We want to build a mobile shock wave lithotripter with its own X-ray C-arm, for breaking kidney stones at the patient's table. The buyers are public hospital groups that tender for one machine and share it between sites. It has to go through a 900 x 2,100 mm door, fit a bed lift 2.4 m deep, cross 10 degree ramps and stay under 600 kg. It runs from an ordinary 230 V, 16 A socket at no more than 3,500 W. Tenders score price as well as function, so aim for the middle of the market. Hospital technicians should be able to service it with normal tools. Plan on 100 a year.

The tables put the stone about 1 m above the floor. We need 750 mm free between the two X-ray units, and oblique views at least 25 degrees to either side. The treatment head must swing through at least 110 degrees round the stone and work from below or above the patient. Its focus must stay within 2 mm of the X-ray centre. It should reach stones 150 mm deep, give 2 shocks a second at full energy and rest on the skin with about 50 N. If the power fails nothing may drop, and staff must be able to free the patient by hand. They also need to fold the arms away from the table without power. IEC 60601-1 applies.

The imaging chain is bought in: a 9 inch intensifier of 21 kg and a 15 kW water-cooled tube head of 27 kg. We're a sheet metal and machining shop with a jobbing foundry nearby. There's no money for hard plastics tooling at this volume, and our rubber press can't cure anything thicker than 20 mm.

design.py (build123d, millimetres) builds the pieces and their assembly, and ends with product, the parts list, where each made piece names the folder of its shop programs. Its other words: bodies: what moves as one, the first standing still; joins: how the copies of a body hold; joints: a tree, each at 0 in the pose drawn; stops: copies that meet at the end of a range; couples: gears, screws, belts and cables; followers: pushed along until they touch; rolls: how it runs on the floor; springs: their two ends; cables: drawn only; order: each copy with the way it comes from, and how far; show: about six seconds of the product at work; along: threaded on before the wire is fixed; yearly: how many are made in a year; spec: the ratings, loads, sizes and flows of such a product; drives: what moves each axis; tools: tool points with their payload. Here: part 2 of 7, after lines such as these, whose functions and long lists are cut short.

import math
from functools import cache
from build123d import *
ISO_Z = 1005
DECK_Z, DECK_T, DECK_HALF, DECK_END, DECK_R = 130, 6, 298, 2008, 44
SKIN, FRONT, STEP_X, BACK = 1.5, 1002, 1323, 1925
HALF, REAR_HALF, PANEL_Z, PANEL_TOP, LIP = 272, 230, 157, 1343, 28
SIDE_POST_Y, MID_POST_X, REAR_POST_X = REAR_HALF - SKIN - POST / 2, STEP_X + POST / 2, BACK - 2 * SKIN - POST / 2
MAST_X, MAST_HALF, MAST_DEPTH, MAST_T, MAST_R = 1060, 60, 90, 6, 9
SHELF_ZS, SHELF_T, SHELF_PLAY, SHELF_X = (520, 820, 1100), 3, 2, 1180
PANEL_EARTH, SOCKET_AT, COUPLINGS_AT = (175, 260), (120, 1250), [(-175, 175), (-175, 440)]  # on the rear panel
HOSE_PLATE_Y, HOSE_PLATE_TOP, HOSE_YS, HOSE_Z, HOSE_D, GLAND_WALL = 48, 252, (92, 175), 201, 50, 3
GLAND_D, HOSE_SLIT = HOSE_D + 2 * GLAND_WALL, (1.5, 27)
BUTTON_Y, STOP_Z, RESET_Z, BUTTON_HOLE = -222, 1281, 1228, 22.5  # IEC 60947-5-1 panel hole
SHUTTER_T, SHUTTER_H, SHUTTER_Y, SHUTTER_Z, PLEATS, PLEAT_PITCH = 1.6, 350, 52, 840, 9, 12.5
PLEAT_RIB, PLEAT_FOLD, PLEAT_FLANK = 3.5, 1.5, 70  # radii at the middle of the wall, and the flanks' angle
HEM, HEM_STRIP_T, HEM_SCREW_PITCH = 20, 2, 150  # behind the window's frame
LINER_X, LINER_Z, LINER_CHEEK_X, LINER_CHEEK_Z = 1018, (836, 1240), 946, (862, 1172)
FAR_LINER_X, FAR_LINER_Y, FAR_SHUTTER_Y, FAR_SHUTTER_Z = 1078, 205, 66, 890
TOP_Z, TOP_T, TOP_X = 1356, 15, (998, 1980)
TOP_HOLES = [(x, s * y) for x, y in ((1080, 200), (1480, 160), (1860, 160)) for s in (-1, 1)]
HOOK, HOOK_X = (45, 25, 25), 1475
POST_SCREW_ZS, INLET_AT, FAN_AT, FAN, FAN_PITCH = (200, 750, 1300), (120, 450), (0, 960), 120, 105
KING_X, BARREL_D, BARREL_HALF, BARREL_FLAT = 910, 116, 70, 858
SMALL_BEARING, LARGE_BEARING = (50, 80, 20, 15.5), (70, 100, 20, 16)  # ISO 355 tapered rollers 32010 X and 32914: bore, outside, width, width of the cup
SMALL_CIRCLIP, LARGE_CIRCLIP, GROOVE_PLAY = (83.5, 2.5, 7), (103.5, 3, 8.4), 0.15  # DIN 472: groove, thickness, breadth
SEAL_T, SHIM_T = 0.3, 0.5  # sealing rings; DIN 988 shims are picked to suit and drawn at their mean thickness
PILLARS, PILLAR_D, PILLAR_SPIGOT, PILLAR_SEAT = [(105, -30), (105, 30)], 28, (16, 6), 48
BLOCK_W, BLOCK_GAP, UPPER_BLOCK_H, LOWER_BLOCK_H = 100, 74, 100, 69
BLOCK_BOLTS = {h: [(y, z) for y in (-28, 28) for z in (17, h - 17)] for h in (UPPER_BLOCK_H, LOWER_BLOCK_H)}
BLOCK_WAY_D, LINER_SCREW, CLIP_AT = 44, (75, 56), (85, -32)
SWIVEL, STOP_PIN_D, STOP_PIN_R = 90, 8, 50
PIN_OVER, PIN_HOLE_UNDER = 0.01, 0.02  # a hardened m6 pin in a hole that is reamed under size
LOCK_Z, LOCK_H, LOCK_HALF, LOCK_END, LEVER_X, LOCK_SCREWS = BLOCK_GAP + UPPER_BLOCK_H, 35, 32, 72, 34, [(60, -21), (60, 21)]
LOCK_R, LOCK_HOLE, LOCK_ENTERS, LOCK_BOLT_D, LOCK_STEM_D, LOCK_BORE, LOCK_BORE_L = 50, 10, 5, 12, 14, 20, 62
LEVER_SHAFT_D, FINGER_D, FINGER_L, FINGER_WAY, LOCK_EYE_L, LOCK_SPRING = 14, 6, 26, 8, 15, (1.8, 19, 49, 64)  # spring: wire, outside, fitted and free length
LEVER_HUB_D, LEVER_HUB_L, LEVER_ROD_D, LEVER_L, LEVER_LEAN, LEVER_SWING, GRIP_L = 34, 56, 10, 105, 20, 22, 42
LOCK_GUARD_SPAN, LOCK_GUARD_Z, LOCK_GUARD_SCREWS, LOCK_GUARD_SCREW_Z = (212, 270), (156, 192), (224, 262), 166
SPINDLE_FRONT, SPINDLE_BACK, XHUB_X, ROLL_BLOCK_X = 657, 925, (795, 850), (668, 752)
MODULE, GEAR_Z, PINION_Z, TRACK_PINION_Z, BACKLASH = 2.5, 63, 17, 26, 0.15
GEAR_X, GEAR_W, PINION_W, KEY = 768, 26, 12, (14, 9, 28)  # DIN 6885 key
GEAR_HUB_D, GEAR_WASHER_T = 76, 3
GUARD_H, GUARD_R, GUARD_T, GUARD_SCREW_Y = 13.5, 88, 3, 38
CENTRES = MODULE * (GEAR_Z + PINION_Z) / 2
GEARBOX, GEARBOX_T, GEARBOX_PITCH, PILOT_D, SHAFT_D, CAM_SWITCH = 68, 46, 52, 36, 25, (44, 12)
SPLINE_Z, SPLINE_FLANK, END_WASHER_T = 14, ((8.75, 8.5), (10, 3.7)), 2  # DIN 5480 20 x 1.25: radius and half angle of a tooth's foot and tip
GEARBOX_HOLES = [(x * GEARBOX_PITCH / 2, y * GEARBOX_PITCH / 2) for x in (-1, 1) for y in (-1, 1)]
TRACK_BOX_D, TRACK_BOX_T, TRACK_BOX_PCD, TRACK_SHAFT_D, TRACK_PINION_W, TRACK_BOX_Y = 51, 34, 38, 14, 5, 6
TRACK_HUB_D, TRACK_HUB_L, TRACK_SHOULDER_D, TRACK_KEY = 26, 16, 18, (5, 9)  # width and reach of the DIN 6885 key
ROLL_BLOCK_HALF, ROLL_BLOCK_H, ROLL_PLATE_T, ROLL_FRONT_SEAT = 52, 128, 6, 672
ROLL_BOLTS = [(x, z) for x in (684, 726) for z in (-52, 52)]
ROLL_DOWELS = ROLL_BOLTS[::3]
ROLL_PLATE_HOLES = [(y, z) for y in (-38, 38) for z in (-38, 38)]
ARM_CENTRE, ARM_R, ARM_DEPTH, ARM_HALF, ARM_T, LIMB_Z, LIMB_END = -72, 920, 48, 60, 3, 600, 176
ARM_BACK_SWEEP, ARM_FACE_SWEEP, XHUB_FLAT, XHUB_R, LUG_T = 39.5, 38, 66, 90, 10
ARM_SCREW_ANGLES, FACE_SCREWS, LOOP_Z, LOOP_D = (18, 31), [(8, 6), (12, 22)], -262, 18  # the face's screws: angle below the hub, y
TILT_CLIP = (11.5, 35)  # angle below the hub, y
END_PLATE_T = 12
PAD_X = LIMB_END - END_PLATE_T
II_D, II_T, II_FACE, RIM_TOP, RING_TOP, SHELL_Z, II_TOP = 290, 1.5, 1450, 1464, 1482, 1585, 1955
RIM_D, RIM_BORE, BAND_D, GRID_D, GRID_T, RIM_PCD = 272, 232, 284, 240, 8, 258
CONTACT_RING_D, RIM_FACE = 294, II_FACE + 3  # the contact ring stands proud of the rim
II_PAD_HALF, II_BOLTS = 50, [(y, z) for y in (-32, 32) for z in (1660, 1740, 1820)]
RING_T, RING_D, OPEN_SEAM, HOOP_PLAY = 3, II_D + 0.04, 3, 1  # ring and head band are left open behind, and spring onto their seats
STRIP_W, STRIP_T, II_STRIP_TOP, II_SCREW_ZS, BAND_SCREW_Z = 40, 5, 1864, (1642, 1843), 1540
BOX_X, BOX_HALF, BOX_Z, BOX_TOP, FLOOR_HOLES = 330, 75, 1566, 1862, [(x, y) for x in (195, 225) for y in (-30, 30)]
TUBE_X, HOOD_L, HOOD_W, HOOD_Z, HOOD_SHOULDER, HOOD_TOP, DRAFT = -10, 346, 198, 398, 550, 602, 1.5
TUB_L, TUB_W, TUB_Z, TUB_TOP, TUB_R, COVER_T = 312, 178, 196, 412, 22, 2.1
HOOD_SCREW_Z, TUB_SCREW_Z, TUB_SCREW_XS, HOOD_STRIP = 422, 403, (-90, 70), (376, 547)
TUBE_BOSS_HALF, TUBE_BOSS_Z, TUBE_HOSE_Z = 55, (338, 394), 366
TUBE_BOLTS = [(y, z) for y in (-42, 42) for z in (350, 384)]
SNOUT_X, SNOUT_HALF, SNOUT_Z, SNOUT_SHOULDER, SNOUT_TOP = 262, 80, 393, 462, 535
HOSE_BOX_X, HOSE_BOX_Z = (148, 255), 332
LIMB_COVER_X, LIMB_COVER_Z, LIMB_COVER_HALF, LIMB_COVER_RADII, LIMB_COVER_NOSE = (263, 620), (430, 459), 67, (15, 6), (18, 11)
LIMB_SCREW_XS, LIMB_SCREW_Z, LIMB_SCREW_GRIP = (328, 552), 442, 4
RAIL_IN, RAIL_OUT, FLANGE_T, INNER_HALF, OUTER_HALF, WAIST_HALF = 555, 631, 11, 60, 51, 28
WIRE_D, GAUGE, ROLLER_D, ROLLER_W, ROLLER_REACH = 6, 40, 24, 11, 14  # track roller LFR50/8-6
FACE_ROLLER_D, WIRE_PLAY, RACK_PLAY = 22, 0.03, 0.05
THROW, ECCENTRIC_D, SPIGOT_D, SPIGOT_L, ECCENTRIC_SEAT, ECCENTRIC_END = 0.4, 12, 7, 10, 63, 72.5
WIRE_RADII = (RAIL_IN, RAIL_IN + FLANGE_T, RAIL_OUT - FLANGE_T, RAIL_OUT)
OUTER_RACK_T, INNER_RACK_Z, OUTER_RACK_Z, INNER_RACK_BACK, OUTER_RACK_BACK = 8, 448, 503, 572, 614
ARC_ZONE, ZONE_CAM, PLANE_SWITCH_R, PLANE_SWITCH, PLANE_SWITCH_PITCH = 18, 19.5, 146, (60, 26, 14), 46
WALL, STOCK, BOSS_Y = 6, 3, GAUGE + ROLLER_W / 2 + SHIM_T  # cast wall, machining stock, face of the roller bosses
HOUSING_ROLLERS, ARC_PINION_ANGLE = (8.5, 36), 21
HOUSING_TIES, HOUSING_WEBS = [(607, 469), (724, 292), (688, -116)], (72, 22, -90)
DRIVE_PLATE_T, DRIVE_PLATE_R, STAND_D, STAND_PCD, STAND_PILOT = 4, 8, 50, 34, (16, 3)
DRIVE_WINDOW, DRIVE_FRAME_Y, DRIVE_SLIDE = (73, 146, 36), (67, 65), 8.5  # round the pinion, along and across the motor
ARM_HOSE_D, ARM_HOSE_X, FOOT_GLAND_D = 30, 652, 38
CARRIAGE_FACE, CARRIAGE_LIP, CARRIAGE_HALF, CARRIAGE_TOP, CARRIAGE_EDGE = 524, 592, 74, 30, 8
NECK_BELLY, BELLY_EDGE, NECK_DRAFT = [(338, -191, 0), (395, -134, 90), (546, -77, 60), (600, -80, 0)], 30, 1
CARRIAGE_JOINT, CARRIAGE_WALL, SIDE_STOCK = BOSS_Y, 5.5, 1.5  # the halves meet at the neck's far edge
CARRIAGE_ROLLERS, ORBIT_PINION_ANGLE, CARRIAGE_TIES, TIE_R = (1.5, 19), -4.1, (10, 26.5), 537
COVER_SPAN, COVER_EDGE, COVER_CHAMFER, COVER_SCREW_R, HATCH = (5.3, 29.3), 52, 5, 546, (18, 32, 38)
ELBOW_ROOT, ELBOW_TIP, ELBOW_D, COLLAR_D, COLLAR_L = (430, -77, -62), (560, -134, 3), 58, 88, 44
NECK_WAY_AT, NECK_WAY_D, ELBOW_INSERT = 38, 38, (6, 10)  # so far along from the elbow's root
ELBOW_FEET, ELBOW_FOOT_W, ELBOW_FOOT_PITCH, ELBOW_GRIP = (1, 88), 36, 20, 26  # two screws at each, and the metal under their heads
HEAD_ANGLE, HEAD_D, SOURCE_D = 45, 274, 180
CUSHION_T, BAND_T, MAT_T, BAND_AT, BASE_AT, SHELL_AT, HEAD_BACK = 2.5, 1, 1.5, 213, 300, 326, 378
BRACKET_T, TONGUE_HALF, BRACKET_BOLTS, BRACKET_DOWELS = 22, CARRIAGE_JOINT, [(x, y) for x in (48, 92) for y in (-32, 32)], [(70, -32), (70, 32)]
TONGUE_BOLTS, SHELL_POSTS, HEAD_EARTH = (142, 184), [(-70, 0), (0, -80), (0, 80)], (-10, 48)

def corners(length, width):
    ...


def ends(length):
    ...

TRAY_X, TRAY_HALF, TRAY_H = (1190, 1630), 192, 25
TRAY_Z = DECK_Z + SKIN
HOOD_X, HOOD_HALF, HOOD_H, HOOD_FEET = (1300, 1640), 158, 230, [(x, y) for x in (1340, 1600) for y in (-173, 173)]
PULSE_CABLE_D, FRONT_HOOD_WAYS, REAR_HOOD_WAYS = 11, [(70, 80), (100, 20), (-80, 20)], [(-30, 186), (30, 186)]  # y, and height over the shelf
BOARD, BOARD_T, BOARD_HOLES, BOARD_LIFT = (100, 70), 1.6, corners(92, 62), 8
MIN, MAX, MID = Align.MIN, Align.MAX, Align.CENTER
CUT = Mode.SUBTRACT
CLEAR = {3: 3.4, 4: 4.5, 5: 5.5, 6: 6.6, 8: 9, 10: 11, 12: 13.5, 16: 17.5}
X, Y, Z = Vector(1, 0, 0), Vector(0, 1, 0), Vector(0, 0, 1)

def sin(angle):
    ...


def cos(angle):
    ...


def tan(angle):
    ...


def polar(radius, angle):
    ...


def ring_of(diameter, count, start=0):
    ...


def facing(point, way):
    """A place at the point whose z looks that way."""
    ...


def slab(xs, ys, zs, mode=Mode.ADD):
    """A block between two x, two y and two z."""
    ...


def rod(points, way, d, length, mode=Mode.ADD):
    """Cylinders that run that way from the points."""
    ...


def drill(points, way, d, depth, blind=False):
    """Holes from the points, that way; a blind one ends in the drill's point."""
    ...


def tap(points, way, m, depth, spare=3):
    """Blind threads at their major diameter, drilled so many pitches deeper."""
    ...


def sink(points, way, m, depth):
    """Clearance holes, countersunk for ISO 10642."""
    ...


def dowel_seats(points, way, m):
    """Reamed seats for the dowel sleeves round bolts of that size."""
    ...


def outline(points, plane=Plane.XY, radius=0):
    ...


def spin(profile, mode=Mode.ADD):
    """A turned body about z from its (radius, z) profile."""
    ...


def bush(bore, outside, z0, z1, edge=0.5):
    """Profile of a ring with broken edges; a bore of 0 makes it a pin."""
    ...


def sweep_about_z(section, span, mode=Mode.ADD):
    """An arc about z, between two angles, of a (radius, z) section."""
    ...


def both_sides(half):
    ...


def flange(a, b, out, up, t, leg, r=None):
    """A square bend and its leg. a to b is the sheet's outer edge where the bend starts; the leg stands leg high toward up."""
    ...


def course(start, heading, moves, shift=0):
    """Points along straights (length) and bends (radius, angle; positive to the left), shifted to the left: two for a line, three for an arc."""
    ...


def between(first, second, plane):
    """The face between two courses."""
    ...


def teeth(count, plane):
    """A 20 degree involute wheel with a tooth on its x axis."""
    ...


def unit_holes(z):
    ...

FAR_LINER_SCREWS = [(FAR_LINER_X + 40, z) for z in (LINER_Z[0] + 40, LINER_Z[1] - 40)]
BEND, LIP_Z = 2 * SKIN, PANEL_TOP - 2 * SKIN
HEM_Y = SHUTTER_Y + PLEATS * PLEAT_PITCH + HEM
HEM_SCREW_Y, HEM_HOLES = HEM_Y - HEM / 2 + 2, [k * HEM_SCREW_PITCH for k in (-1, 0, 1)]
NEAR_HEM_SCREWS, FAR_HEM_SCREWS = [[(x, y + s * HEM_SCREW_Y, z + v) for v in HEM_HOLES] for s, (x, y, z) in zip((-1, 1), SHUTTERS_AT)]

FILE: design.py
def make_far_liner():  # a deeper pocket, for the tilt motor when the arm is folded
    ys, zs = (MAST_HALF + BEND, FAR_LINER_Y - BEND), LINER_Z
    with BuildPart() as part:
        slab((FAR_LINER_X, FAR_LINER_X + SKIN), ys, zs)
        flange((FAR_LINER_X, ys[0], zs[0]), (FAR_LINER_X, ys[0], zs[1]), -Y, X, SKIN, 55)
        flange((FAR_LINER_X + SKIN, ys[1], zs[0]), (FAR_LINER_X + SKIN, ys[1], zs[1]), Y, -X, SKIN, FAR_LINER_X - FRONT - 4)
        drill([(x, MAST_HALF, z) for x, z in FAR_LINER_SCREWS], Y, CLEAR[5], SKIN)
        drill(FAR_HEM_SCREWS, X, CLEAR[4], SKIN)
        for (y, z), d in zip(LINER_WAYS, (ARM_HOSE_D, LOOP_D)):
            drill([(FAR_LINER_X, y, z)], X, d + 2 * GLAND_WALL, SKIN)
    return part.part


LINER_WAYS = [(y, LINER_Z[0] + 30) for y in (125, 172)]
PLEAT_LEG = (PLEAT_PITCH / 2 - (PLEAT_RIB + PLEAT_FOLD) * sin(PLEAT_FLANK)) / cos(PLEAT_FLANK)
PLEAT = [(PLEAT_RIB, -2 * PLEAT_FLANK), PLEAT_LEG, (PLEAT_FOLD, 2 * PLEAT_FLANK), PLEAT_LEG]
PLEATING = [(PLEAT_FOLD, PLEAT_FLANK), PLEAT_LEG, *(PLEAT * PLEATS)[:-2], (PLEAT_FOLD, PLEAT_FLANK), HEM]


def make_shutter():
    """A pleated curtain on either side of the swivel, hung by its outer hem before its liner."""
    with BuildPart() as part:
        extrude(between(*[course((SHUTTER_Y, SHUTTER_T / 2), 0, PLEATING, s * SHUTTER_T / 2) for s in (-1, 1)], Plane.XZ), SHUTTER_H / 2, both=True)
        drill([(HEM_SCREW_Y, v, 0) for v in HEM_HOLES], Z, CLEAR[4], SHUTTER_T)
    return part.part


def make_hem_strip():
    with BuildPart() as part:
        extrude(outline(both_sides([(HEM_Y - HEM + 4, SHUTTER_H / 2), (HEM_Y, SHUTTER_H / 2)]), radius=2), HEM_STRIP_T, dir=Z)
        drill([(HEM_SCREW_Y, v, 0) for v in HEM_HOLES], Z, CLEAR[4], HEM_STRIP_T)
    return part.part


FAN_HOLES = [(FAN_AT[0] + y, FAN_AT[1] + z) for y, z in corners(FAN_PITCH, FAN_PITCH)]
INLET_CUT, INLET_HOLES = (50, 80), [(INLET_AT[0], INLET_AT[1] + s * 50) for s in (-1, 1)]


def make_rear_panel():
    with BuildPart() as part:
        with BuildSketch(Plane.YZ.offset(BACK - SKIN)):
            with Locations((0, DECK_Z + 2)):
                Rectangle(2 * (REAR_HALF - SKIN) - 1, LIP_Z - DECK_Z - 2, align=(MID, MIN))
            with Locations(INLET_AT):
                RectangleRounded(*INLET_CUT, 2, mode=CUT)
            with Locations(FAN_AT, (0, 300)):
                with GridLocations(1, 9, 1, 11):
                    SlotOverall(92, 5, mode=CUT)
            for points, m in ((FAN_HOLES + INLET_HOLES, 4), ([(s * SIDE_POST_Y, z) for s in (-1, 1) for z in POST_SCREW_ZS] + [PANEL_EARTH], 5)):
                with Locations(*points):
                    Circle(CLEAR[m] / 2, mode=CUT)
            with Locations(SOCKET_AT, *COUPLINGS_AT):
                Circle(BUTTON_HOLE / 2, mode=CUT)
        extrude(amount=SKIN)
    return part.part


HOOK_Y = -REAR_HALF - 1 - HOOK[1] / 2


def make_top_plate():
    with BuildPart() as part:
        with BuildSketch(Plane.XY.offset(TOP_Z)):
            with Locations((TOP_X[0], 0)):
                RectangleRounded(TOP_X[1] - TOP_X[0], 2 * HALF, 4, align=(MIN, MID))
        extrude(amount=TOP_T)
        sink(level(TOP_HOLES + [(HOOK_X + u, HOOK_Y) for u, _ in ends(24)], TOP_Z + TOP_T), -Z, 5, TOP_T)
    return part.part


def make_top_bracket():
    with BuildPart() as part:
        slab((-HOOK[0] / 2, HOOK[0] / 2), (-HOOK[1] / 2, HOOK[1] / 2), (-HOOK[2], 0))
        tap(level(ends(24), 0), -Z, 5, 13)
    return part.part


def make_drip_tray():  # the sealant in its corners and under its screws isn't drawn
    xs, flat = (TRAY_X[0] + BEND, TRAY_X[1] - BEND), TRAY_HALF - BEND
    with BuildPart() as part:
        slab(xs, (-flat, flat), (DECK_Z, TRAY_Z))
        for s, x in zip((-1, 1), xs):
            flange((xs[0] + 1, s * flat, DECK_Z), (xs[1] - 1, s * flat, DECK_Z), Y * s, Z, SKIN, TRAY_H)
            flange((x, 1 - flat, DECK_Z), (x, flat - 1, DECK_Z), X * s, Z, SKIN, TRAY_H)
        drill(level([p for p in unit_holes(DECK_Z) if p[0] < TRAY_X[1]], TRAY_Z), -Z, CLEAR[5], SKIN)
    return part.part


def make_pulse_hood():  # earthed guard over the 20 kV parts
    z, flat = SHELF_ZS[0], HOOD_HALF - BEND
    with BuildPart() as part:
        slab(HOOD_X, (-flat, flat), (z + HOOD_H - SKIN, z + HOOD_H))
        for s in (-1, 1):
            flange((HOOD_X[0], s * flat, z + HOOD_H), (HOOD_X[1], s * flat, z + HOOD_H), Y * s, -Z, SKIN, HOOD_H - BEND)
            flange((HOOD_X[0], s * (HOOD_HALF - SKIN), z + BEND), (HOOD_X[1], s * (HOOD_HALF - SKIN), z + BEND), -Z, Y * s, SKIN, 25)
        drill(level(HOOD_FEET, z + SKIN), -Z, CLEAR[5], SKIN)
    return part.part


def make_hood_end(ways):
    half, top, corner = HOOD_HALF - SKIN, HOOD_H - SKIN, 2 * SKIN
    with BuildPart() as part:
        extrude(outline([(-half, BEND), (half, BEND), (half, top - corner), (half - corner, top), (corner - half, top), (-half, top - corner)]), SKIN, dir=Z)
        drill(level(ways, 0), Z, PULSE_CABLE_D + 2 * GLAND_WALL, SKIN)
    return part.part


def make_board():
    with BuildPart() as part:
        with BuildSketch():
            Rectangle(*BOARD)
            with Locations(*BOARD_HOLES):
                Circle(1.6, mode=CUT)
        extrude(amount=BOARD_T)
    return part.part


# ---- Swivel: its pieces lie about the kingpin's axis
BLOCK_L = MAST_X - KING_X
BORE_50, BEARING_W = SMALL_BEARING[0], SMALL_BEARING[2]
JOURNAL_50, SEAT_80 = BORE_50 + 0.03, SMALL_BEARING[1] - 0.04  # p5, and P7 in aluminium
HOME_SWITCH = polar(STOP_PIN_R, SWIVEL / 2)


def bearing_block(height):
    """z = 0 is the face toward the knuckle."""
    with BuildSketch(mode=Mode.PRIVATE) as plan:
        Circle(BLOCK_W / 2)
        Rectangle(BLOCK_L, BLOCK_W, align=(MIN, MID))
    extrude(plan.sketch, height)
    spin([(0, 0), (SEAT_80 / 2 + 0.5, 0), (SEAT_80 / 2, 0.5), (SEAT_80 / 2, BEARING_W), (SEAT_80 / 2 - 5, BEARING_W), (SEAT_80 / 2 - 5, BEARING_W + 2), (BLOCK_WAY_D / 2, BEARING_W + 2), (BLOCK_WAY_D / 2, height), (0, height)], CUT)
    tap([(BLOCK_L, y, z) for y, z in BLOCK_BOLTS[height]], -X, 10, 22)
    drill(level(PILLARS, 0), Z, PILLAR_SPIGOT[0], PILLAR_SPIGOT[1] + 1, blind=True)
    drill(level(PILLARS, 0), Z, CLEAR[10], PILLAR_SEAT)
    rod(level(PILLARS, PILLAR_SEAT), Z, 18, height, CUT)


def make_upper_block():
    with BuildPart() as part:
        bearing_block(UPPER_BLOCK_H)
        tap([(LINER_SCREW[0], -BLOCK_W / 2, LINER_SCREW[1])], Y, 5, 10)
        tap(level(LOCK_SCREWS, UPPER_BLOCK_H), -Z, 8, 18)
        drill([(LOCK_R, 0, UPPER_BLOCK_H)], -Z, LOCK_BORE, LOCK_BORE_L, blind=True)
        drill([(LOCK_R, 0, 0)], Z, LOCK_BOLT_D, UPPER_BLOCK_H - LOCK_BORE_L)
        for a in LOCK_GUARD_SCREWS:
            tap([(*polar(BLOCK_W / 2, a), LOCK_GUARD_SCREW_Z - BLOCK_GAP)], (*polar(-1, a), 0), 4, 8)
    return part.part


def make_lock_guard():
    """A rolled plate over the gap between the upper block and the lever's bracket."""
    r = BLOCK_W / 2
    with BuildPart() as part:
        sweep_about_z([(r, LOCK_GUARD_Z[0]), (r + SKIN, LOCK_GUARD_Z[0]), (r + SKIN, LOCK_GUARD_Z[1]), (r, LOCK_GUARD_Z[1])], LOCK_GUARD_SPAN)
        for a in LOCK_GUARD_SCREWS:
            drill([(*polar(r + SKIN, a), LOCK_GUARD_SCREW_Z)], (*polar(-1, a), 0), CLEAR[4], SKIN)
    return part.part


def make_lower_block():
    """It is fitted upside down. The arc groove ends the swivel's travel."""
    with BuildPart() as part:
        bearing_block(LOWER_BLOCK_H)
        tap([(LINER_SCREW[0], BLOCK_W / 2, LINER_SCREW[1])], -Y, 5, 10)
        tap([(CLIP_AT[0], -CLIP_AT[1], LOWER_BLOCK_H)], -Z, 4, 9)
        with BuildSketch():
            SlotArc(CenterArc((0, 0), STOP_PIN_R, -SWIVEL / 2, SWIVEL, mode=Mode.PRIVATE), STOP_PIN_D + 0.2)
        extrude(amount=8, mode=CUT)
        home = [(HOME_SWITCH[0], -HOME_SWITCH[1])]
        drill(level(home, 8), Z, 8, 16)
        drill(level(home, 22), Z, 10, LOWER_BLOCK_H - 22)
    return part.part


# Two spigoted pillars hold the blocks in line, and shims on them set the bearings' preload before the unit is bolted to the mast.
PILLAR_L, SPIGOT_R = 2 * BLOCK_GAP - SHIM_T, PILLAR_SPIGOT[0] / 2 - 0.01
PILLAR_END = [(0, PILLAR_L / 2 + PILLAR_SPIGOT[1]), (SPIGOT_R - 0.6, PILLAR_L / 2 + PILLAR_SPIGOT[1]), (SPIGOT_R, PILLAR_L / 2 + PILLAR_SPIGOT[1] - 0.6), (SPIGOT_R, PILLAR_L / 2), (PILLAR_D / 2 - 0.5, PILLAR_L / 2), (PILLAR_D / 2, PILLAR_L / 2 - 0.5)]
PILLAR, PILLAR_THREAD = both_sides(PILLAR_END), 26


def make_pillar():
    with BuildPart() as part:
        spin(PILLAR)
        for s in (-1, 1):
            tap([(0, 0, s * PILLAR_END[0][1])], Z * -s, 10, PILLAR_THREAD)
    return part.part


SPINDLE_D = LARGE_BEARING[0]
JOURNAL_70, SEAT_100 = SPINDLE_D - 0.015, LARGE_BEARING[1] - 0.04  # g6, since the cones stand still under the load and slide on; P7
JOURNAL_START, JOURNAL_END = BLOCK_GAP - SEAL_T, BLOCK_GAP + BEARING_W
KNUCKLE = [(0, -JOURNAL_END), (BORE_50 / 2 - 1, -JOURNAL_END), (JOURNAL_50 / 2, 1 - JOURNAL_END), (JOURNAL_50 / 2, -JOURNAL_START), (30, -JOURNAL_START), (30, -BARREL_HALF), (BARREL_D / 2 - 2, -BARREL_HALF), (BARREL_D / 2, 2 - BARREL_HALF),
           (BARREL_D / 2, BARREL_HALF - 2), (BARREL_D / 2 - 2, BARREL_HALF), (30, BARREL_HALF), (30, JOURNAL_START), (JOURNAL_50 / 2, JOURNAL_START), (JOURNAL_50 / 2, JOURNAL_END - 1), (BORE_50 / 2 - 1, JOURNAL_END), (0, JOURNAL_END)]
SOCKET_END, DRAW_SEAT, SPINDLE_DOWELS = SPINDLE_BACK - KING_X, 38, (-23, 23)


def make_knuckle():
    with BuildPart() as part:
        spin(KNUCKLE)
        slab((-BARREL_D, BARREL_FLAT - KING_X), (-BARREL_D, BARREL_D), (-BLOCK_GAP, BLOCK_GAP), CUT)
        rod([(SOCKET_END, 0, 0)], -X, SPINDLE_D, BARREL_D, CUT)
        drill([(SOCKET_END, 0, 0)], X, CLEAR[16], DRAW_SEAT - SOCKET_END)
        rod([(DRAW_SEAT, 0, 0)], X, 26, 30, CUT)
        drill([(SOCKET_END, 0, z) for z in SPINDLE_DOWELS], X, 10, 13, blind=True)
        drill([(*HOME_SWITCH, -BARREL_HALF)], Z, STOP_PIN_D - PIN_HOLE_UNDER, 14, blind=True)
        drill([(*polar(LOCK_R, a), BARREL_HALF) for a in (0, SWIVEL)], -Z, LOCK_HOLE, 2 * LOCK_ENTERS, blind=True)  # for the lock bolt
    return part.part


# The lock: a spring seats the bolt's taper in the knuckle at either end of the swivel, and a finger on the lever's shaft lifts it out.
# A slope of 10 degrees turns the arms with 140 N m, which is 2.8 kN on the bolt; its taper of 3.4 degrees doesn't let go under load.
LOCK_TIP, LEVER_Z, FINGER_REACH, FINGER_EDGE = BARREL_HALF - LOCK_ENTERS, LOCK_Z + LOCK_H / 2, FINGER_L - LEVER_SHAFT_D / 2, 0.6
LOCK_LIFT = (FINGER_REACH - FINGER_EDGE) * sin(LEVER_SWING) + FINGER_D / 2 * (cos(LEVER_SWING) - 1)
SPRING_SEAT, LOCK_EYE, LOCK_TOP = LOCK_Z - LOCK_SPRING[2], LEVER_Z + (FINGER_D + PIN_OVER - LOCK_EYE_L) / 2, LEVER_Z + 6.5
LOCK_BOLT = [(0, LOCK_TIP), *[(LOCK_HOLE / 2 + 0.06 * (z - LOCK_ENTERS) - edge, LOCK_TIP + z) for z, edge in ((0, 0.4), (0.4, 0), (7.5, 0))], (LOCK_BOLT_D / 2 - 0.025, LOCK_TIP + 8.5), (LOCK_BOLT_D / 2 - 0.025, SPRING_SEAT - 4),
             (LOCK_BORE / 2 - 0.25, SPRING_SEAT - 4), (LOCK_BORE / 2 - 0.25, SPRING_SEAT), (LOCK_STEM_D / 2 - 0.15, SPRING_SEAT), (LOCK_STEM_D / 2 - 0.15, LOCK_TOP - 0.8), (LOCK_STEM_D / 2 - 0.95, LOCK_TOP), (0, LOCK_TOP)]
FINGER_SLOT, FINGER_SLOT_DEPTH, STEM_DEPTH = (LEVER_X - 12, LOCK_R), 27, LOCK_TOP + LOCK_LIFT - LOCK_Z


def make_lock_bolt():
    with BuildPart() as part:
        spin(LOCK_BOLT)
        with BuildSketch(Plane((0, 0, LOCK_EYE), x_dir=Z, z_dir=X)):
            SlotOverall(LOCK_EYE_L, FINGER_WAY)
        extrude(amount=LOCK_STEM_D, both=True, mode=CUT)
    return part.part


def make_lock_spring():
    wire, outside, fitted, _ = LOCK_SPRING
    with BuildPart() as part:
        rod([(0, 0, 0)], Z, outside, fitted)
        rod([(0, 0, 0)], Z, outside - 2 * wire, fitted, CUT)
    return part.part


def make_lever_bracket():
    """The floor of the stem's pocket ends the lever's swing; the finger is driven in through the hole in the front."""
    with BuildPart() as part:
        with BuildSketch():
            with Locations((-LOCK_HALF, 0)):
                RectangleRounded(LOCK_HALF + LOCK_END, 2 * LOCK_HALF, 8, align=(MIN, MID))
        extrude(amount=LOCK_H)
        with BuildSketch():
            with Locations((sum(FINGER_SLOT) / 2, 0)):
                SlotOverall(FINGER_SLOT[1] - FINGER_SLOT[0], FINGER_WAY)
        extrude(amount=FINGER_SLOT_DEPTH, mode=CUT)
        rod([(LOCK_R, 0, 0)], Z, LOCK_STEM_D, STEM_DEPTH, CUT)
        drill([(LEVER_X, -LOCK_HALF, LOCK_H / 2)], Y, LEVER_SHAFT_D, 2 * LOCK_HALF)
        drill([(-LOCK_HALF, 0, LOCK_H / 2)], X, FINGER_D + 0.2, LOCK_HALF + FINGER_SLOT[0] + 4)
        drill(level(LOCK_SCREWS, LOCK_H), -Z, CLEAR[8], LOCK_H)
    return part.part


LEVER_HUB = [(0, -60), (LEVER_SHAFT_D / 2 - 1, -60), (LEVER_SHAFT_D / 2 - 0.03, -59), (LEVER_SHAFT_D / 2 - 0.03, 0), (LEVER_HUB_D / 2 - 4, 0), (LEVER_HUB_D / 2 - 4, 14), (LEVER_HUB_D / 2, 16), (LEVER_HUB_D / 2, LEVER_HUB_L - 5),
             (LEVER_HUB_D / 2 - 5, LEVER_HUB_L), (0, LEVER_HUB_L)]
LEVER_ROOT, LEVER_WAY = Vector(0, 0, LEVER_HUB_L - 18), Vector(cos(LEVER_LEAN), 0, sin(LEVER_LEAN))

def make_lever_hub():
    with BuildPart() as part:
        spin(LEVER_HUB)
        drill([LEVER_ROOT + LEVER_WAY * 24], -LEVER_WAY, LEVER_ROD_D, 30, blind=True)
        drill([(0, -LEVER_SHAFT_D / 2, -LOCK_HALF)], Y, FINGER_D - PIN_HOLE_UNDER, LEVER_SHAFT_D)
        drill([LEVER_ROOT - Y * LEVER_HUB_D / 2], Y, 5, LEVER_HUB_D / 2 - 2)
    return part.part


ROD_END, GRIP_SEAT, ROD_SEAT_D = LEVER_L + 5, 2 * LEVER_ROD_D, LEVER_ROD_D + 0.03
LEVER_ROD = [(0, 0), (LEVER_ROD_D / 2 - 0.8, 0), (ROD_SEAT_D / 2, 0.8), (ROD_SEAT_D / 2, ROD_END - GRIP_SEAT - 3), (LEVER_ROD_D / 2, ROD_END - GRIP_SEAT - 2.5), (LEVER_ROD_D / 2, ROD_END - 1), (LEVER_ROD_D / 2 - 1, ROD_END), (0, ROD_END)]


def make_lever_rod():
    with BuildPart() as part:
        spin(LEVER_ROD)
    return part.part


GRIP = [(0, 0), (8, 0), (9, 1), (12, GRIP_L - 3), (10, GRIP_L), (0, GRIP_L)]


def make_lever_grip():
    with BuildPart() as part:
        spin(GRIP)
        tap([(0, 0, 0)], Z, LEVER_ROD_D, GRIP_SEAT + 3)
    return part.part


# ---- Spindle, gears and roll hub: turned pieces lie along z, which becomes +x
GEAR_HUB, GEAR_COLLAR = ROLL_BLOCK_X[1] + SEAL_T + GEAR_WASHER_T, XHUB_X[0] + 3
SPINDLE = [(0, SPINDLE_FRONT), (BORE_50 / 2 - 1.5, SPINDLE_FRONT), (BORE_50 / 2, SPINDLE_FRONT + 1.5), (BORE_50 / 2, GEAR_COLLAR), (SPINDLE_D / 2 - 1, GEAR_COLLAR), (JOURNAL_70 / 2, GEAR_COLLAR + 1), (JOURNAL_70 / 2, XHUB_X[1]),
           (SPINDLE_D / 2 - 0.02, XHUB_X[1] + 1), (SPINDLE_D / 2 - 0.02, SPINDLE_BACK - 1), (SPINDLE_D / 2 - 1, SPINDLE_BACK), (0, SPINDLE_BACK)]
KEY_X, KEY_FLOOR = GEAR_X - 4 + KEY[2] / 2, BORE_50 / 2 - 5.5


def make_spindle():
    with BuildPart() as part:
        spin(SPINDLE)
        tap([(0, 0, SPINDLE_BACK)], -Z, 16, 32)
        drill([(x, 0, SPINDLE_BACK) for x in SPINDLE_DOWELS], -Z, 10, 12, blind=True)
        with BuildSketch(Plane((KEY_FLOOR, 0, KEY_X), x_dir=Z, z_dir=X)):
            SlotOverall(KEY[2], KEY[0])
        extrude(amount=10, mode=CUT)
    return part.part


GEAR_TIP = MODULE * (GEAR_Z / 2 + 1)
GEAR_BLANK = [(BORE_50 / 2 + 0.5, GEAR_HUB), (GEAR_HUB_D / 2 - 1, GEAR_HUB), (GEAR_HUB_D / 2, GEAR_HUB + 1), (GEAR_HUB_D / 2, GEAR_X), (GEAR_TIP, GEAR_X), (GEAR_TIP, GEAR_X + GEAR_W), (39, GEAR_X + GEAR_W), (39, GEAR_COLLAR), (BORE_50 / 2 + 1, GEAR_COLLAR),
              (BORE_50 / 2 + 0.01, GEAR_COLLAR - 1), (BORE_50 / 2 + 0.01, GEAR_HUB + 0.5)]
KEYWAY_TO = BORE_50 / 2 + 3.8


def make_fixed_gear():
    """Its hub keeps 8 mm over the keyway's corners and stays soft; it bears on the roll cone through a support washer."""
    with BuildPart() as part:
        spin(GEAR_BLANK)
        with BuildSketch(Plane.XY.offset(GEAR_X)):
            Circle(GEAR_TIP + 2)
            add(teeth(GEAR_Z, Plane.XY), mode=CUT)
        extrude(amount=GEAR_W, mode=CUT)
        slab((0, KEYWAY_TO), (-KEY[0] / 2, KEY[0] / 2), (GEAR_HUB, GEAR_COLLAR), CUT)
    return part.part


def spline(size=1):
    """Corners of the DIN 5480 spline; its flanks are drawn straight"""
    tooth = both_sides(list(SPLINE_FLANK))[::-1]
    return [polar(size * r, 360 * k / SPLINE_Z + a) for k in range(SPLINE_Z) for r, a in tooth]


def make_pinion():
    """At the peak of 63 N m its spline's flanks bear 50 MPa."""
    with BuildPart() as part:
        extrude(teeth(PINION_Z, Plane.XY), PINION_W, dir=Z)
        extrude(outline(spline()), PINION_W, dir=Z, mode=CUT)
    return part.part


TRACK_BOX_HOLES, TRACK_KEYWAY_TO = ring_of(TRACK_BOX_PCD, 3, 60), TRACK_KEY[1] + 0.3


def make_track_pinion():
    """At the peak of 12 N m its key bears 60 MPa, and a tooth's root 90."""
    with BuildPart() as part:
        extrude(teeth(TRACK_PINION_Z, Plane.XY), TRACK_PINION_W, dir=Z)
        spin(bush(0, TRACK_HUB_D, 0, TRACK_HUB_L))
        drill([(0, 0, 0)], Z, TRACK_SHAFT_D, TRACK_HUB_L)
        slab((0, TRACK_KEYWAY_TO), (-TRACK_KEY[0] / 2, TRACK_KEY[0] / 2), (0, TRACK_HUB_L), CUT)
    return part.part


GUARD_SCREWS = [(CENTRES, s * GUARD_SCREW_Y) for s in (-1, 1)]


def make_gear_guard():
    """Two of them, back to back, close the gear with a labyrinth gap; each turns with its own pinion."""
    pod = MODULE * (PINION_Z / 2 + 1) + 2.25
    with BuildPart() as part:
        with BuildSketch():
            with Locations((CENTRES, 0)):
                SlotCenterToCenter(2 * GUARD_SCREW_Y, 12, rotation=90)
        extrude(amount=GUARD_T)
        rod([(CENTRES, 0, 0)], Z, 2 * (pod + GUARD_T), GUARD_H + 7.5)
        rod([(0, 0, GUARD_H)], Z, 2 * GUARD_R + 4, 10, CUT)
        rod([(0, 0, 0)], Z, 2 * GUARD_R, GUARD_H)
        rod([(0, 0, 0)], Z, 2 * (GUARD_R - GUARD_T), GUARD_H, CUT)
        rod([(CENTRES, 0, 0)], Z, 2 * pod, GUARD_H + 5.5, CUT)
        drill(level(GUARD_SCREWS, 0), Z, CLEAR[4], GUARD_T)
    return part.part


# Each hub has one bore for both cups. A circlip between them takes the thrust both ways: one cup bears on it, the other through a spacer.
ROLL_CIRCLIP_X, TILT_CIRCLIP_X = ROLL_FRONT_SEAT + BEARING_W, GEAR_COLLAR + SEAL_T + BEARING_W
CUP_SPACER_L, CONE_SPACER_L = [ROLL_BLOCK_X[1] - BEARING_W - ROLL_CIRCLIP_X - t for t in (SMALL_CIRCLIP[1], SHIM_T)]
HUB_SPACER_L, TILT_SPACER_L = XHUB_X[1] - BEARING_W - TILT_CIRCLIP_X - LARGE_CIRCLIP[1], BARREL_FLAT - XHUB_X[1] - SEAL_T
ROLL_GROOVE, TILT_GROOVE = [(d, z - GROOVE_PLAY / 2, z + t + GROOVE_PLAY / 2) for (d, t, _), z in ((SMALL_CIRCLIP, ROLL_CIRCLIP_X - ROLL_BLOCK_X[1]), (LARGE_CIRCLIP, TILT_CIRCLIP_X - XHUB_X[0]))]


def bearing_bore(d, z0, z1, groove):
    r, lead, (groove_d, low, high) = d / 2, 0.5, groove
    spin([(0, z0), (r + lead, z0), (r, z0 + lead), (r, low), (groove_d / 2, low), (groove_d / 2, high), (r, high), (r, z1 - lead), (r + lead, z1), (0, z1)], CUT)


def make_roll_block():
    """z = 0 is its rear face; x is up."""
    depth = ROLL_BLOCK_X[1] - ROLL_BLOCK_X[0]
    with BuildPart() as part:
        slab((-ROLL_BLOCK_H / 2, ROLL_BLOCK_H / 2), (-ROLL_BLOCK_HALF, ROLL_BLOCK_HALF), (-depth, 0))
        bearing_bore(SEAT_80, -depth, 0, ROLL_GROOVE)
        tap([(z, y, 0) for y, z in ROLL_PLATE_HOLES], -Z, 6, 12)
        drill([(z, -ROLL_BLOCK_HALF, x - ROLL_BLOCK_X[1]) for x, z in ROLL_BOLTS], Y, CLEAR[8], 2 * ROLL_BLOCK_HALF)
        dowel_seats([(z, -ROLL_BLOCK_HALF, x - ROLL_BLOCK_X[1]) for x, z in ROLL_DOWELS], Y, 8)
    return part.part


def make_roll_plate():
    """It carries the roll motor; x is up."""
    with BuildPart() as part:
        extrude(outline(both_sides([(-48, 48), (50, 48), (CENTRES - 34, 36), (CENTRES + 36, 36)]), radius=6), ROLL_PLATE_T, dir=Z)
        drill([(0, 0, 0)], Z, SMALL_BEARING[1] + 1, ROLL_PLATE_T)
        drill([(CENTRES, 0, 0)], Z, PILOT_D, ROLL_PLATE_T)
        sink([(z, y, ROLL_PLATE_T) for y, z in ROLL_PLATE_HOLES] + [(CENTRES + x, y, ROLL_PLATE_T) for x, y in GEARBOX_HOLES], -Z, 6, ROLL_PLATE_T)
    return part.part


# ---- X-ray arm: a welded box. Its plates are drawn for the upper half, about the isocentre.
def arm_course(radius, sweep, corner, limb_z, shift=0):
    """From the hub along the bow, round the corner and out along the limb."""
    start = math.degrees(math.asin(XHUB_FLAT / radius))
    flat = (limb_z - radius * sin(sweep) - corner * (1 - sin(sweep))) / cos(sweep)
    knee_x = ARM_CENTRE + radius * cos(sweep) - flat * sin(sweep) - corner * cos(sweep)
    return course((ARM_CENTRE + radius * cos(start), XHUB_FLAT), 90 + start, [(radius, sweep - start), flat, (corner, 90 - sweep), knee_x - LIMB_END], shift)


ARM_BACK = (ARM_R, ARM_BACK_SWEEP, 4 + ARM_T, LIMB_Z)
ARM_FACE = (ARM_R - ARM_DEPTH, ARM_FACE_SWEEP, 4, LIMB_Z - ARM_DEPTH)
ARM_SCREWS = [(ARM_CENTRE + x, z) for x, z in (polar(ARM_R - ARM_DEPTH / 2, a) for a in ARM_SCREW_ANGLES)]
LOOP_ANGLE = math.degrees(math.asin(-LOOP_Z / ARM_R))


def make_arm_side(lower):
    with BuildPart() as part:
        extrude(between(arm_course(*ARM_BACK), arm_course(*ARM_FACE), Plane.XY), ARM_T, dir=Z)
        drill(level(ARM_SCREWS + [(x, ISO_Z - LIMB_SCREW_Z) for x in LIMB_SCREW_XS] * lower, 0), Z, 3, ARM_T)
    return part.part


def arm_skin(shape, t):
    """A rolled strip between the side plates; its root is cut square to the hub's flat."""
    extrude(between(arm_course(*shape), arm_course(*shape, t), Plane.XY.offset(ARM_T - ARM_HALF)), 2 * (ARM_HALF - ARM_T), dir=Z)
    slab((700, 900), (0, XHUB_FLAT), (-ARM_HALF, ARM_HALF), CUT)


def make_arm_back(lower):
    with BuildPart() as part:
        arm_skin(ARM_BACK, ARM_T)
        if lower:
            drill([Vector(ARM_CENTRE, 0) + Vector(*polar(ARM_R, LOOP_ANGLE), -30)], Vector(polar(-1, LOOP_ANGLE)), LOOP_D + 2 * GLAND_WALL, ARM_T + 1)
            drill([Vector(ARM_CENTRE, 0) + Vector(*polar(ARM_R, TILT_CLIP[0]), TILT_CLIP[1])], Vector(polar(-1, TILT_CLIP[0])), 4, ARM_T)
    return part.part


def make_arm_face(lower):
    with BuildPart() as part:
        arm_skin(ARM_FACE, -ARM_T)
        if lower:
            for angle, y in FACE_SCREWS:
                drill([Vector(ARM_CENTRE, 0) + Vector(*polar(ARM_R - ARM_DEPTH, angle), y)], Vector(polar(1, angle)), 4, ARM_T)
        else:
            drill([(x, LIMB_Z - ARM_DEPTH, y) for x, y in FLOOR_HOLES], Y, 3, ARM_T)
    return part.part


XHUB_L, XHUB_FAR, LUG_HALF = XHUB_X[1] - XHUB_X[0], 62, 38
XHUB_WAY = [(-38, XHUB_FLAT + 8), (-66, 0), (-38, -XHUB_FLAT - 8)]  # cable way past the bearings


def make_xray_hub():
    """z = 0 is its front face, x points to the far side, where the lug carries the tilt motor."""
    edge = math.sqrt(XHUB_R ** 2 - XHUB_FLAT ** 2)
    with BuildPart() as part:
        with BuildSketch():
            with BuildLine():
                Polyline((-edge, XHUB_FLAT), (XHUB_FAR, XHUB_FLAT), (XHUB_FAR, -XHUB_FLAT), (-edge, -XHUB_FLAT))
                ThreePointArc((-edge, XHUB_FLAT), (-XHUB_R, 0), (-edge, -XHUB_FLAT))
            make_face()
        extrude(amount=XHUB_L)
        with BuildSketch():
            Polygon((XHUB_FAR, -XHUB_FLAT), (CENTRES + LUG_HALF, -LUG_HALF), (CENTRES + LUG_HALF, LUG_HALF), (XHUB_FAR, XHUB_FLAT), align=None)
        extrude(amount=LUG_T)
        bearing_bore(SEAT_100, 0, XHUB_L, TILT_GROOVE)
        with BuildSketch(Plane.XY.offset(XHUB_L)):
            SlotArc(ThreePointArc(*XHUB_WAY, mode=Mode.PRIVATE), 16)
        extrude(amount=-30, mode=CUT)
        drill([(CENTRES, 0, 0)], Z, PILOT_D, LUG_T)
        sink([(CENTRES + x, y, 0) for x, y in GEARBOX_HOLES], Z, 6, LUG_T)
        drill(level(GUARD_SCREWS, 0), Z, 4, LUG_T)
    return part.part


BOX_SCREW_YS, II_WAY = (-40, 40), (0, 1581)


def make_upright():  # carries the intensifier
    top = BOX_TOP - SKIN
    with BuildPart() as part:
        slab((PAD_X, LIMB_END), (-ARM_HALF, ARM_HALF), (ISO_Z + LIMB_Z - ARM_DEPTH, top))
        drill([(PAD_X, y, z) for y, z in II_BOLTS], X, CLEAR[8], END_PLATE_T)
        drill([(PAD_X, *II_WAY)], X, 24, END_PLATE_T)
        tap([(PAD_X + END_PLATE_T / 2, y, top) for y in BOX_SCREW_YS], -Z, 4, 10)
    return part.part


HOSE_BOX_SCREW_Z = 366


def make_tube_plate():  # carries the tube unit
    with BuildPart() as part:
        slab((PAD_X, LIMB_END), (-ARM_HALF, ARM_HALF), (HOSE_BOX_Z + 4, ISO_Z - LIMB_Z + ARM_DEPTH))
        drill([(PAD_X, y, z) for y, z in TUBE_BOLTS], X, CLEAR[10], END_PLATE_T)
        drill([(PAD_X, 0, TUBE_HOSE_Z)], X, 40, END_PLATE_T)
        for s in (-1, 1):
            tap([(PAD_X + END_PLATE_T / 2, s * ARM_HALF, z) for z in (HOSE_BOX_SCREW_Z, SNOUT_SCREW_Z)], Y * -s, 4, 10)
    return part.part


SNOUT_SCREW_Z = 430


# ---- Intensifier covers, about the beam
II_SLOT_HALF, II_SLOT_TOP = II_PAD_HALF + 2, 1845


def make_intensifier_shell():
    with BuildPart() as part:
        hoop(II_D, II_T, II_TOP - SHELL_Z)
        for s in (-1, 1):
            drill([(0, s * II_D / 2, z - SHELL_Z) for z in II_SCREW_ZS], Y * -s, CLEAR[4], II_T + 1)
        gap = math.degrees(math.asin(II_SLOT_HALF / (II_D / 2 - II_T)))
        sweep_about_z([(100, -1), (200, -1), (200, II_SLOT_TOP - SHELL_Z), (100, II_SLOT_TOP - SHELL_Z)], (-gap, gap), CUT)
    return part.part


def make_intensifier_lid():
    with BuildPart() as part:
        rod([(0, 0, 0)], Z, II_D - 2 * II_T, II_T)
    return part.part


def make_intensifier_band():
    with BuildPart() as part:
        hoop(BAND_D, II_T, SHELL_Z + 6 - RIM_TOP)
        for s in (-1, 1):
            drill([(0, s * BAND_D / 2, BAND_SCREW_Z - RIM_TOP)], Y * -s, CLEAR[4], II_T + 1)
    return part.part


def make_intensifier_ring():
    with BuildPart() as part:
        hoop(RING_D, RING_T, RING_TOP - RIM_TOP, OPEN_SEAM)
    return part.part


def make_intensifier_rim():
    high = RIM_TOP - RIM_FACE
    with BuildPart() as part:
        spin([(RIM_BORE / 2 + 1, 0), (RIM_D / 2 - 1, 0), (RIM_D / 2, 1), (RIM_D / 2, high), (GRID_D / 2 + 0.2, high), (GRID_D / 2 + 0.2, high - GRID_T), (RIM_BORE / 2, high - GRID_T), (RIM_BORE / 2, 1)])
        sink(level(ring_of(RIM_PCD, 4, 45), 0), Z, 4, high)
    return part.part


def make_strip(length, holes, round_foot):
    """A dark guard strip; it stands along y from 0."""
    with BuildPart() as part:
        with BuildSketch():
            with Locations((0, length / 2)):
                SlotOverall(length, STRIP_W, rotation=90)
            if not round_foot:
                Rectangle(STRIP_W, STRIP_W, align=(MID, MIN))
        extrude(amount=STRIP_T)
        sink([(0, y, STRIP_T) for y in holes], -Z, 4, STRIP_T)
    return part.part


def make_intensifier_strip():
    return make_strip(II_STRIP_TOP - RIM_TOP, [z - RIM_TOP for z in II_SCREW_ZS], False)


def make_hood_strip():
    return make_strip(HOOD_STRIP[1] - HOOD_STRIP[0], [HOOD_SCREW_Z - HOOD_STRIP[0]], True)


BOX_FRONT, BOX_LIP = 128, 15


def make_box_side():  # the far side is butt welded on, since a brake can't close so deep a channel
    with BuildPart() as part:
        slab((BOX_FRONT, BOX_X - BEND), (BOX_HALF - SKIN, BOX_HALF), (BOX_Z, BOX_TOP - BOX_LIP))
    return part.part


def make_box_cover():
    front, flat, z = BOX_FRONT, BOX_HALF - BEND, BOX_TOP
    with BuildPart() as part:
        slab((front, BOX_X - BEND), (-flat, flat), (z - SKIN, z))
        rod([(0, 0, z - 5)], Z, II_D + 1, 10, CUT)
        flange((front, -flat, z), (BOX_X - BEND, -flat, z), -Y, -Z, SKIN, z - BOX_Z)
        flange((front, flat, z), (BOX_X - BEND, flat, z), Y, -Z, SKIN, BOX_LIP)
        flange((BOX_X - BEND, 1 - flat, z), (BOX_X - BEND, flat - 1, z), X, -Z, SKIN, z - ISO_Z - LIMB_Z - 1)
        drill([(PAD_X + END_PLATE_T / 2, y, z) for y in BOX_SCREW_YS], -Z, CLEAR[4], SKIN)
    return part.part


FLOOR_Z = ISO_Z + LIMB_Z - ARM_DEPTH - SKIN


def make_box_floor():
    xs, flat = (132, BOX_X - 6), BOX_HALF - SKIN - 1 - BEND
    with BuildPart() as part:
        slab(xs, (-flat, flat), (FLOOR_Z, FLOOR_Z + SKIN))
        rod([(0, 0, FLOOR_Z - 5)], Z, II_D + 2, 10, CUT)
        for s in (-1, 1):
            flange((xs[0], s * flat, FLOOR_Z), (xs[1], s * flat, FLOOR_Z), Y * s, Z, SKIN, 24)
        drill(level(FLOOR_HOLES, FLOOR_Z), Z, CLEAR[3], SKIN)
    return part.part


# ---- Tube unit covers: vacuum formed, about the middle of their rims
HOOD_CROWN_R = ((HOOD_L / 2) ** 2 + (HOOD_TOP - HOOD_SHOULDER) ** 2) / (2 * (HOOD_TOP - HOOD_SHOULDER))


def wall_point(half, height, x, s, down=False):
    """A point on a drafted side wall, so far from the rim, and the way out of that wall."""
    up = -1 if down else 1
    return Vector(x, s * (half - height * tan(DRAFT)), up * height), Vector(0, s * cos(DRAFT), up * sin(DRAFT))


def hood_body(inset):
    with BuildPart() as part:
        with BuildSketch():
            RectangleRounded(HOOD_L - 2 * inset, HOOD_W - 2 * inset, 14 - inset)
        extrude(amount=HOOD_TOP - HOOD_Z + 5, taper=DRAFT)
        with Locations(facing((0, 0, HOOD_TOP - HOOD_Z - HOOD_CROWN_R), Y)):
            Cylinder(HOOD_CROWN_R - inset, 2 * HOOD_W, mode=Mode.INTERSECT)
        fillet(part.edges().filter_by(lambda e: e.bounding_box().min.Z > 100), 7 - inset)
    return part.part


def make_tube_hood():
    with BuildPart() as part:
        add(hood_body(0))
        add(hood_body(COVER_T), mode=CUT)
        for s in (-1, 1):
            at, out = wall_point(HOOD_W / 2, HOOD_SCREW_Z - HOOD_Z, 0, s)
            drill([at], -out, CLEAR[4], COVER_T)
    return part.part


TUB_NOTCH = (TUBE_BOSS_HALF + 2, TUB_TOP - TUBE_BOSS_Z[0] + 2)  # half width and depth; the tube unit's boss passes here


def tub_body(inset):
    with BuildPart() as part:
        with BuildSketch():
            RectangleRounded(TUB_L - 2 * inset, TUB_W - 2 * inset, TUB_R + 4 - inset)
        extrude(amount=TUB_TOP - TUB_Z - inset, dir=-Z, taper=DRAFT)
        fillet(part.faces().sort_by(Axis.Z)[0].edges(), TUB_R - 4 - inset)
    return part.part


def make_tub():
    with BuildPart() as part:
        add(tub_body(0))
        add(tub_body(COVER_T), mode=CUT)
        slab((TUB_L / 2 - 20, TUB_L), (-TUB_NOTCH[0], TUB_NOTCH[0]), (-TUB_NOTCH[1], 0), CUT)
        for at, out in tub_screws():
            drill([at], -out, CLEAR[4], COVER_T)
    return part.part


def tub_screws():
    return [wall_point(TUB_W / 2, TUB_TOP - TUB_SCREW_Z, x, s, True) for x in TUB_SCREW_XS for s in (-1, 1)]


HOOD_END = TUBE_X + HOOD_L / 2
LIMB_TOP = ISO_Z - LIMB_Z + ARM_DEPTH


def make_snout():
    """It hides the joint of limb and tube unit, and stands on its face toward the hood."""
    depth = SNOUT_X - HOOD_END - 0.5
    with BuildPart() as part:
        for inset in (0, COVER_T):
            with BuildSketch(Plane.YZ) as side:
                with BuildLine():
                    Polyline((SNOUT_SHOULDER - inset, depth - inset), (SNOUT_Z, depth - inset), (SNOUT_Z, 0), (SNOUT_TOP - 1.3 * inset, 0))
                    RadiusArc((SNOUT_TOP - 1.3 * inset, 0), (SNOUT_SHOULDER - inset, depth - inset), -300)
                make_face()
            extrude(amount=SNOUT_HALF - inset, both=True, mode=CUT if inset else Mode.ADD)
        slab((-ARM_HALF - 0.5, ARM_HALF + 0.5), (SNOUT_Z, LIMB_TOP + 0.5), (depth - 20, depth), CUT)
        for s in (-1, 1):
            slab((s * ARM_HALF, s * (SNOUT_HALF - 1)), (SNOUT_SCREW_Z - 8, SNOUT_SCREW_Z + 8), (0, 15))
            at = Vector(s * SNOUT_HALF, SNOUT_SCREW_Z, PAD_X + END_PLATE_T / 2 - HOOD_END - 0.5)
            drill([at], X * -s, CLEAR[4], SNOUT_HALF - ARM_HALF)
            rod([at], X * -s, 8, SNOUT_HALF - ARM_HALF - 4, CUT)
    return part.part


def make_hose_box():
    xs, flat, z = (HOSE_BOX_X[0], HOSE_BOX_X[1] - BEND), ARM_HALF + SKIN - BEND, HOSE_BOX_Z
    with BuildPart() as part:
        slab(xs, (-flat, flat), (z, z + SKIN))
        for s in (-1, 1):
            flange((xs[0], s * flat, z), (xs[1], s * flat, z), Y * s, Z, SKIN, ISO_Z - LIMB_Z - 8 - z)
            drill([(PAD_X + END_PLATE_T / 2, s * ARM_HALF, HOSE_BOX_SCREW_Z)], Y * s, CLEAR[4], SKIN)
        flange((xs[1], 1 - flat, z), (xs[1], flat - 1, z), X, Z, SKIN, ISO_Z - LIMB_Z - 1 - z)
        drill([(HOSE_BOX_X[1], 0, TUBE_HOSE_Z + 4)], -X, GLAND_D, SKIN)
    return part.part


def make_limb_cover():
    """A full, rounded cap on the lower limb; its two round-nosed cheeks reach past the knee of the bow."""
    (start, end), (foot, top), (shoulder, lip) = LIMB_COVER_X, LIMB_COVER_Z, LIMB_COVER_RADII
    half, gap = LIMB_COVER_HALF, 0.3
    with BuildPart() as part:
        with BuildSketch(Plane.YZ.offset(start)) as section:
            Polygon((-half, foot), (half, foot), (half, top), (-half, top), align=None)
            fillet(section.vertices().group_by(Axis.Y)[-1], shoulder)
            fillet(section.vertices().group_by(Axis.Y)[0], lip)
        extrude(amount=end - start)
        with BuildSketch(Plane.XZ) as side:
            Polygon((start - 1, foot - 0.5), (end, foot - 0.5), (end, top + 0.5), (start - 1, top + 0.5), align=None)
            for z, rounding in zip((top, foot), LIMB_COVER_NOSE):
                fillet(side.vertices().sort_by_distance((end, z))[0], rounding)
        extrude(amount=half + 1, both=True, mode=Mode.INTERSECT)
        extrude(outline(both_sides([(start - 30, half + 0.5), (end + 0.5, half + 0.5)]), Plane.XY.offset(foot - 1), lip), top - foot + 2, dir=Z, mode=Mode.INTERSECT)
        room = [(ARM_HALF + gap, foot - 1), (ARM_HALF + gap, LIMB_TOP + gap), (ARM_HALF - 12, top - COVER_T)]
        extrude(outline(room + [(-y, z) for y, z in reversed(room)], Plane.YZ.offset(start - 1)), end - start + 2, dir=X, mode=CUT)
        extrude(between(arm_course(*ARM_BACK, -5), arm_course(*ARM_FACE, 0.5), Plane((0, 0, ISO_Z), x_dir=X, z_dir=Y)), ARM_HALF + gap, both=True, mode=CUT)
        for s in (-1, 1):
            drill([(x, s * ARM_HALF, LIMB_SCREW_Z) for x in LIMB_SCREW_XS], Y * s, CLEAR[3], half - ARM_HALF)
            rod([(x, s * (ARM_HALF + LIMB_SCREW_GRIP), LIMB_SCREW_Z) for x in LIMB_SCREW_XS], Y * s, 6.5, half - ARM_HALF, CUT)
    return part.part


# ---- Therapy housing and carriage: each two sand-cast trays. A tray lies on its joint face, z = 0, with x and y the arc's plane.
ARC_PINION_R, ORBIT_PINION_R = MODULE * (OUTER_RACK_Z + TRACK_PINION_Z) / 2, MODULE * (INNER_RACK_Z - TRACK_PINION_Z) / 2
ARC_PINION, ORBIT_PINION = polar(ARC_PINION_R, ARC_PINION_ANGLE), polar(ORBIT_PINION_R, ORBIT_PINION_ANGLE)
ARC_MOTOR_ANGLE, ORBIT_MOTOR_ANGLE = ARC_PINION_ANGLE + 80, 207
# Of each pair of rollers, the one in the rail's channel is fixed. The other shares an eccentric axle with its twin across the rail,
# and that axle is turned and locked from the far side, with the rail in place. Grooved rollers run on wires; those on the rail's smooth face have plastic tyres.
HOUSING_PAIR, CARRIAGE_PAIR = (WIRE_RADII[3] + ROLLER_REACH, WIRE_RADII[2] - ROLLER_REACH), (RAIL_IN - FACE_ROLLER_D / 2 - WIRE_PLAY, WIRE_RADII[1] + ROLLER_REACH)
HOUSING_AXLES, CARRIAGE_AXLES = [[polar(r, a) for r in pair for a in angles] for pair, angles in ((HOUSING_PAIR, HOUSING_ROLLERS), (CARRIAGE_PAIR, CARRIAGE_ROLLERS))]
HOUSING_SETTERS, CARRIAGE_SETTERS = [[polar(r, a + math.degrees(THROW / r)) for a in angles] for r, angles in ((HOUSING_PAIR[0], HOUSING_ROLLERS), (CARRIAGE_PAIR[0], CARRIAGE_ROLLERS))]
TRACK_BOX_BACK, TIE_SEAT, ROLL_BOLT_SEAT, TONGUE_SEAT, CARRIAGE_TIE_SEAT = TRACK_BOX_Y + TRACK_BOX_T, 24, 66, 15, 20
ROLLER_Y = BOSS_Y - SHIM_T
ARC_DRIVE, ORBIT_DRIVE = Pos(ARC_PINION) * Rot(0, 0, ARC_MOTOR_ANGLE), Pos(ORBIT_PINION) * Rot(0, 0, ORBIT_MOTOR_ANGLE)
ARC_CLEAR, ORBIT_CLEAR = Pos(polar(DRIVE_SLIDE, ARC_PINION_ANGLE)), Pos(polar(-DRIVE_SLIDE, ORBIT_PINION_ANGLE))  # out of mesh
PLATE_SEAT = CARRIAGE_HALF  # both drive plates lie this far from the rail's middle
STAND_L, STAND_SCREWS = PLATE_SEAT - TRACK_BOX_BACK, ring_of(STAND_PCD, 3)
BIG_HAND_DRIVE, SMALL_HAND_DRIVE = (45, -26), 36  # along the motor from the output, and behind the mounting face
ROLL_HAND_WAY, PLANE_LEAD = (ROLL_BLOCK_X[1] + BIG_HAND_DRIVE[1], CENTRES + BIG_HAND_DRIVE[0]), (PLANE_SWITCH_R + 7, 7)
ELBOW_SLOPE = math.degrees(math.atan2(ELBOW_TIP[2] - ELBOW_ROOT[2], ELBOW_TIP[0] - ELBOW_ROOT[0]))
ELBOW_PLAN = Pos(ELBOW_ROOT[0], ELBOW_ROOT[2]) * Rot(0, 0, ELBOW_SLOPE)
ELBOW_SCREWS = [tuple((ELBOW_PLAN * Pos(u, v)).position)[:2] for u in ELBOW_FEET for v, _ in ends(ELBOW_FOOT_PITCH)]

NECK_WAY = tuple((ELBOW_PLAN * Pos(NECK_WAY_AT, 0)).position)[:2]
COVER_ANGLE = sum(COVER_SPAN) / 2
COVER_SCREW = polar(COVER_SCREW_R, COVER_ANGLE)
HATCH_SEAT = Plane(Rot(0, 0, HATCH[0]) * Plane((CARRIAGE_FACE + (CARRIAGE_JOINT + STOCK) * tan(NECK_DRAFT), 0, CARRIAGE_JOINT), x_dir=Y, z_dir=(-1, 0, tan(NECK_DRAFT))).location)
CARRIAGE_TIE_POINTS = [polar(TIE_R, a) for a in CARRIAGE_TIES]
HOUSING_DOWELS, BRACKET_AT = HOUSING_TIES[::2], SHELL_AT + SHIM_T
TONGUE_AT = BRACKET_AT + BRACKET_T / 2
TONGUE_POINTS = [(TONGUE_AT * cos(HEAD_ANGLE) + r * sin(HEAD_ANGLE), r * cos(HEAD_ANGLE) - TONGUE_AT * sin(HEAD_ANGLE)) for r in TONGUE_BOLTS]
FULL = (-30, 60)


def level(points, z):
    return [(x, y, z) for x, y in points]
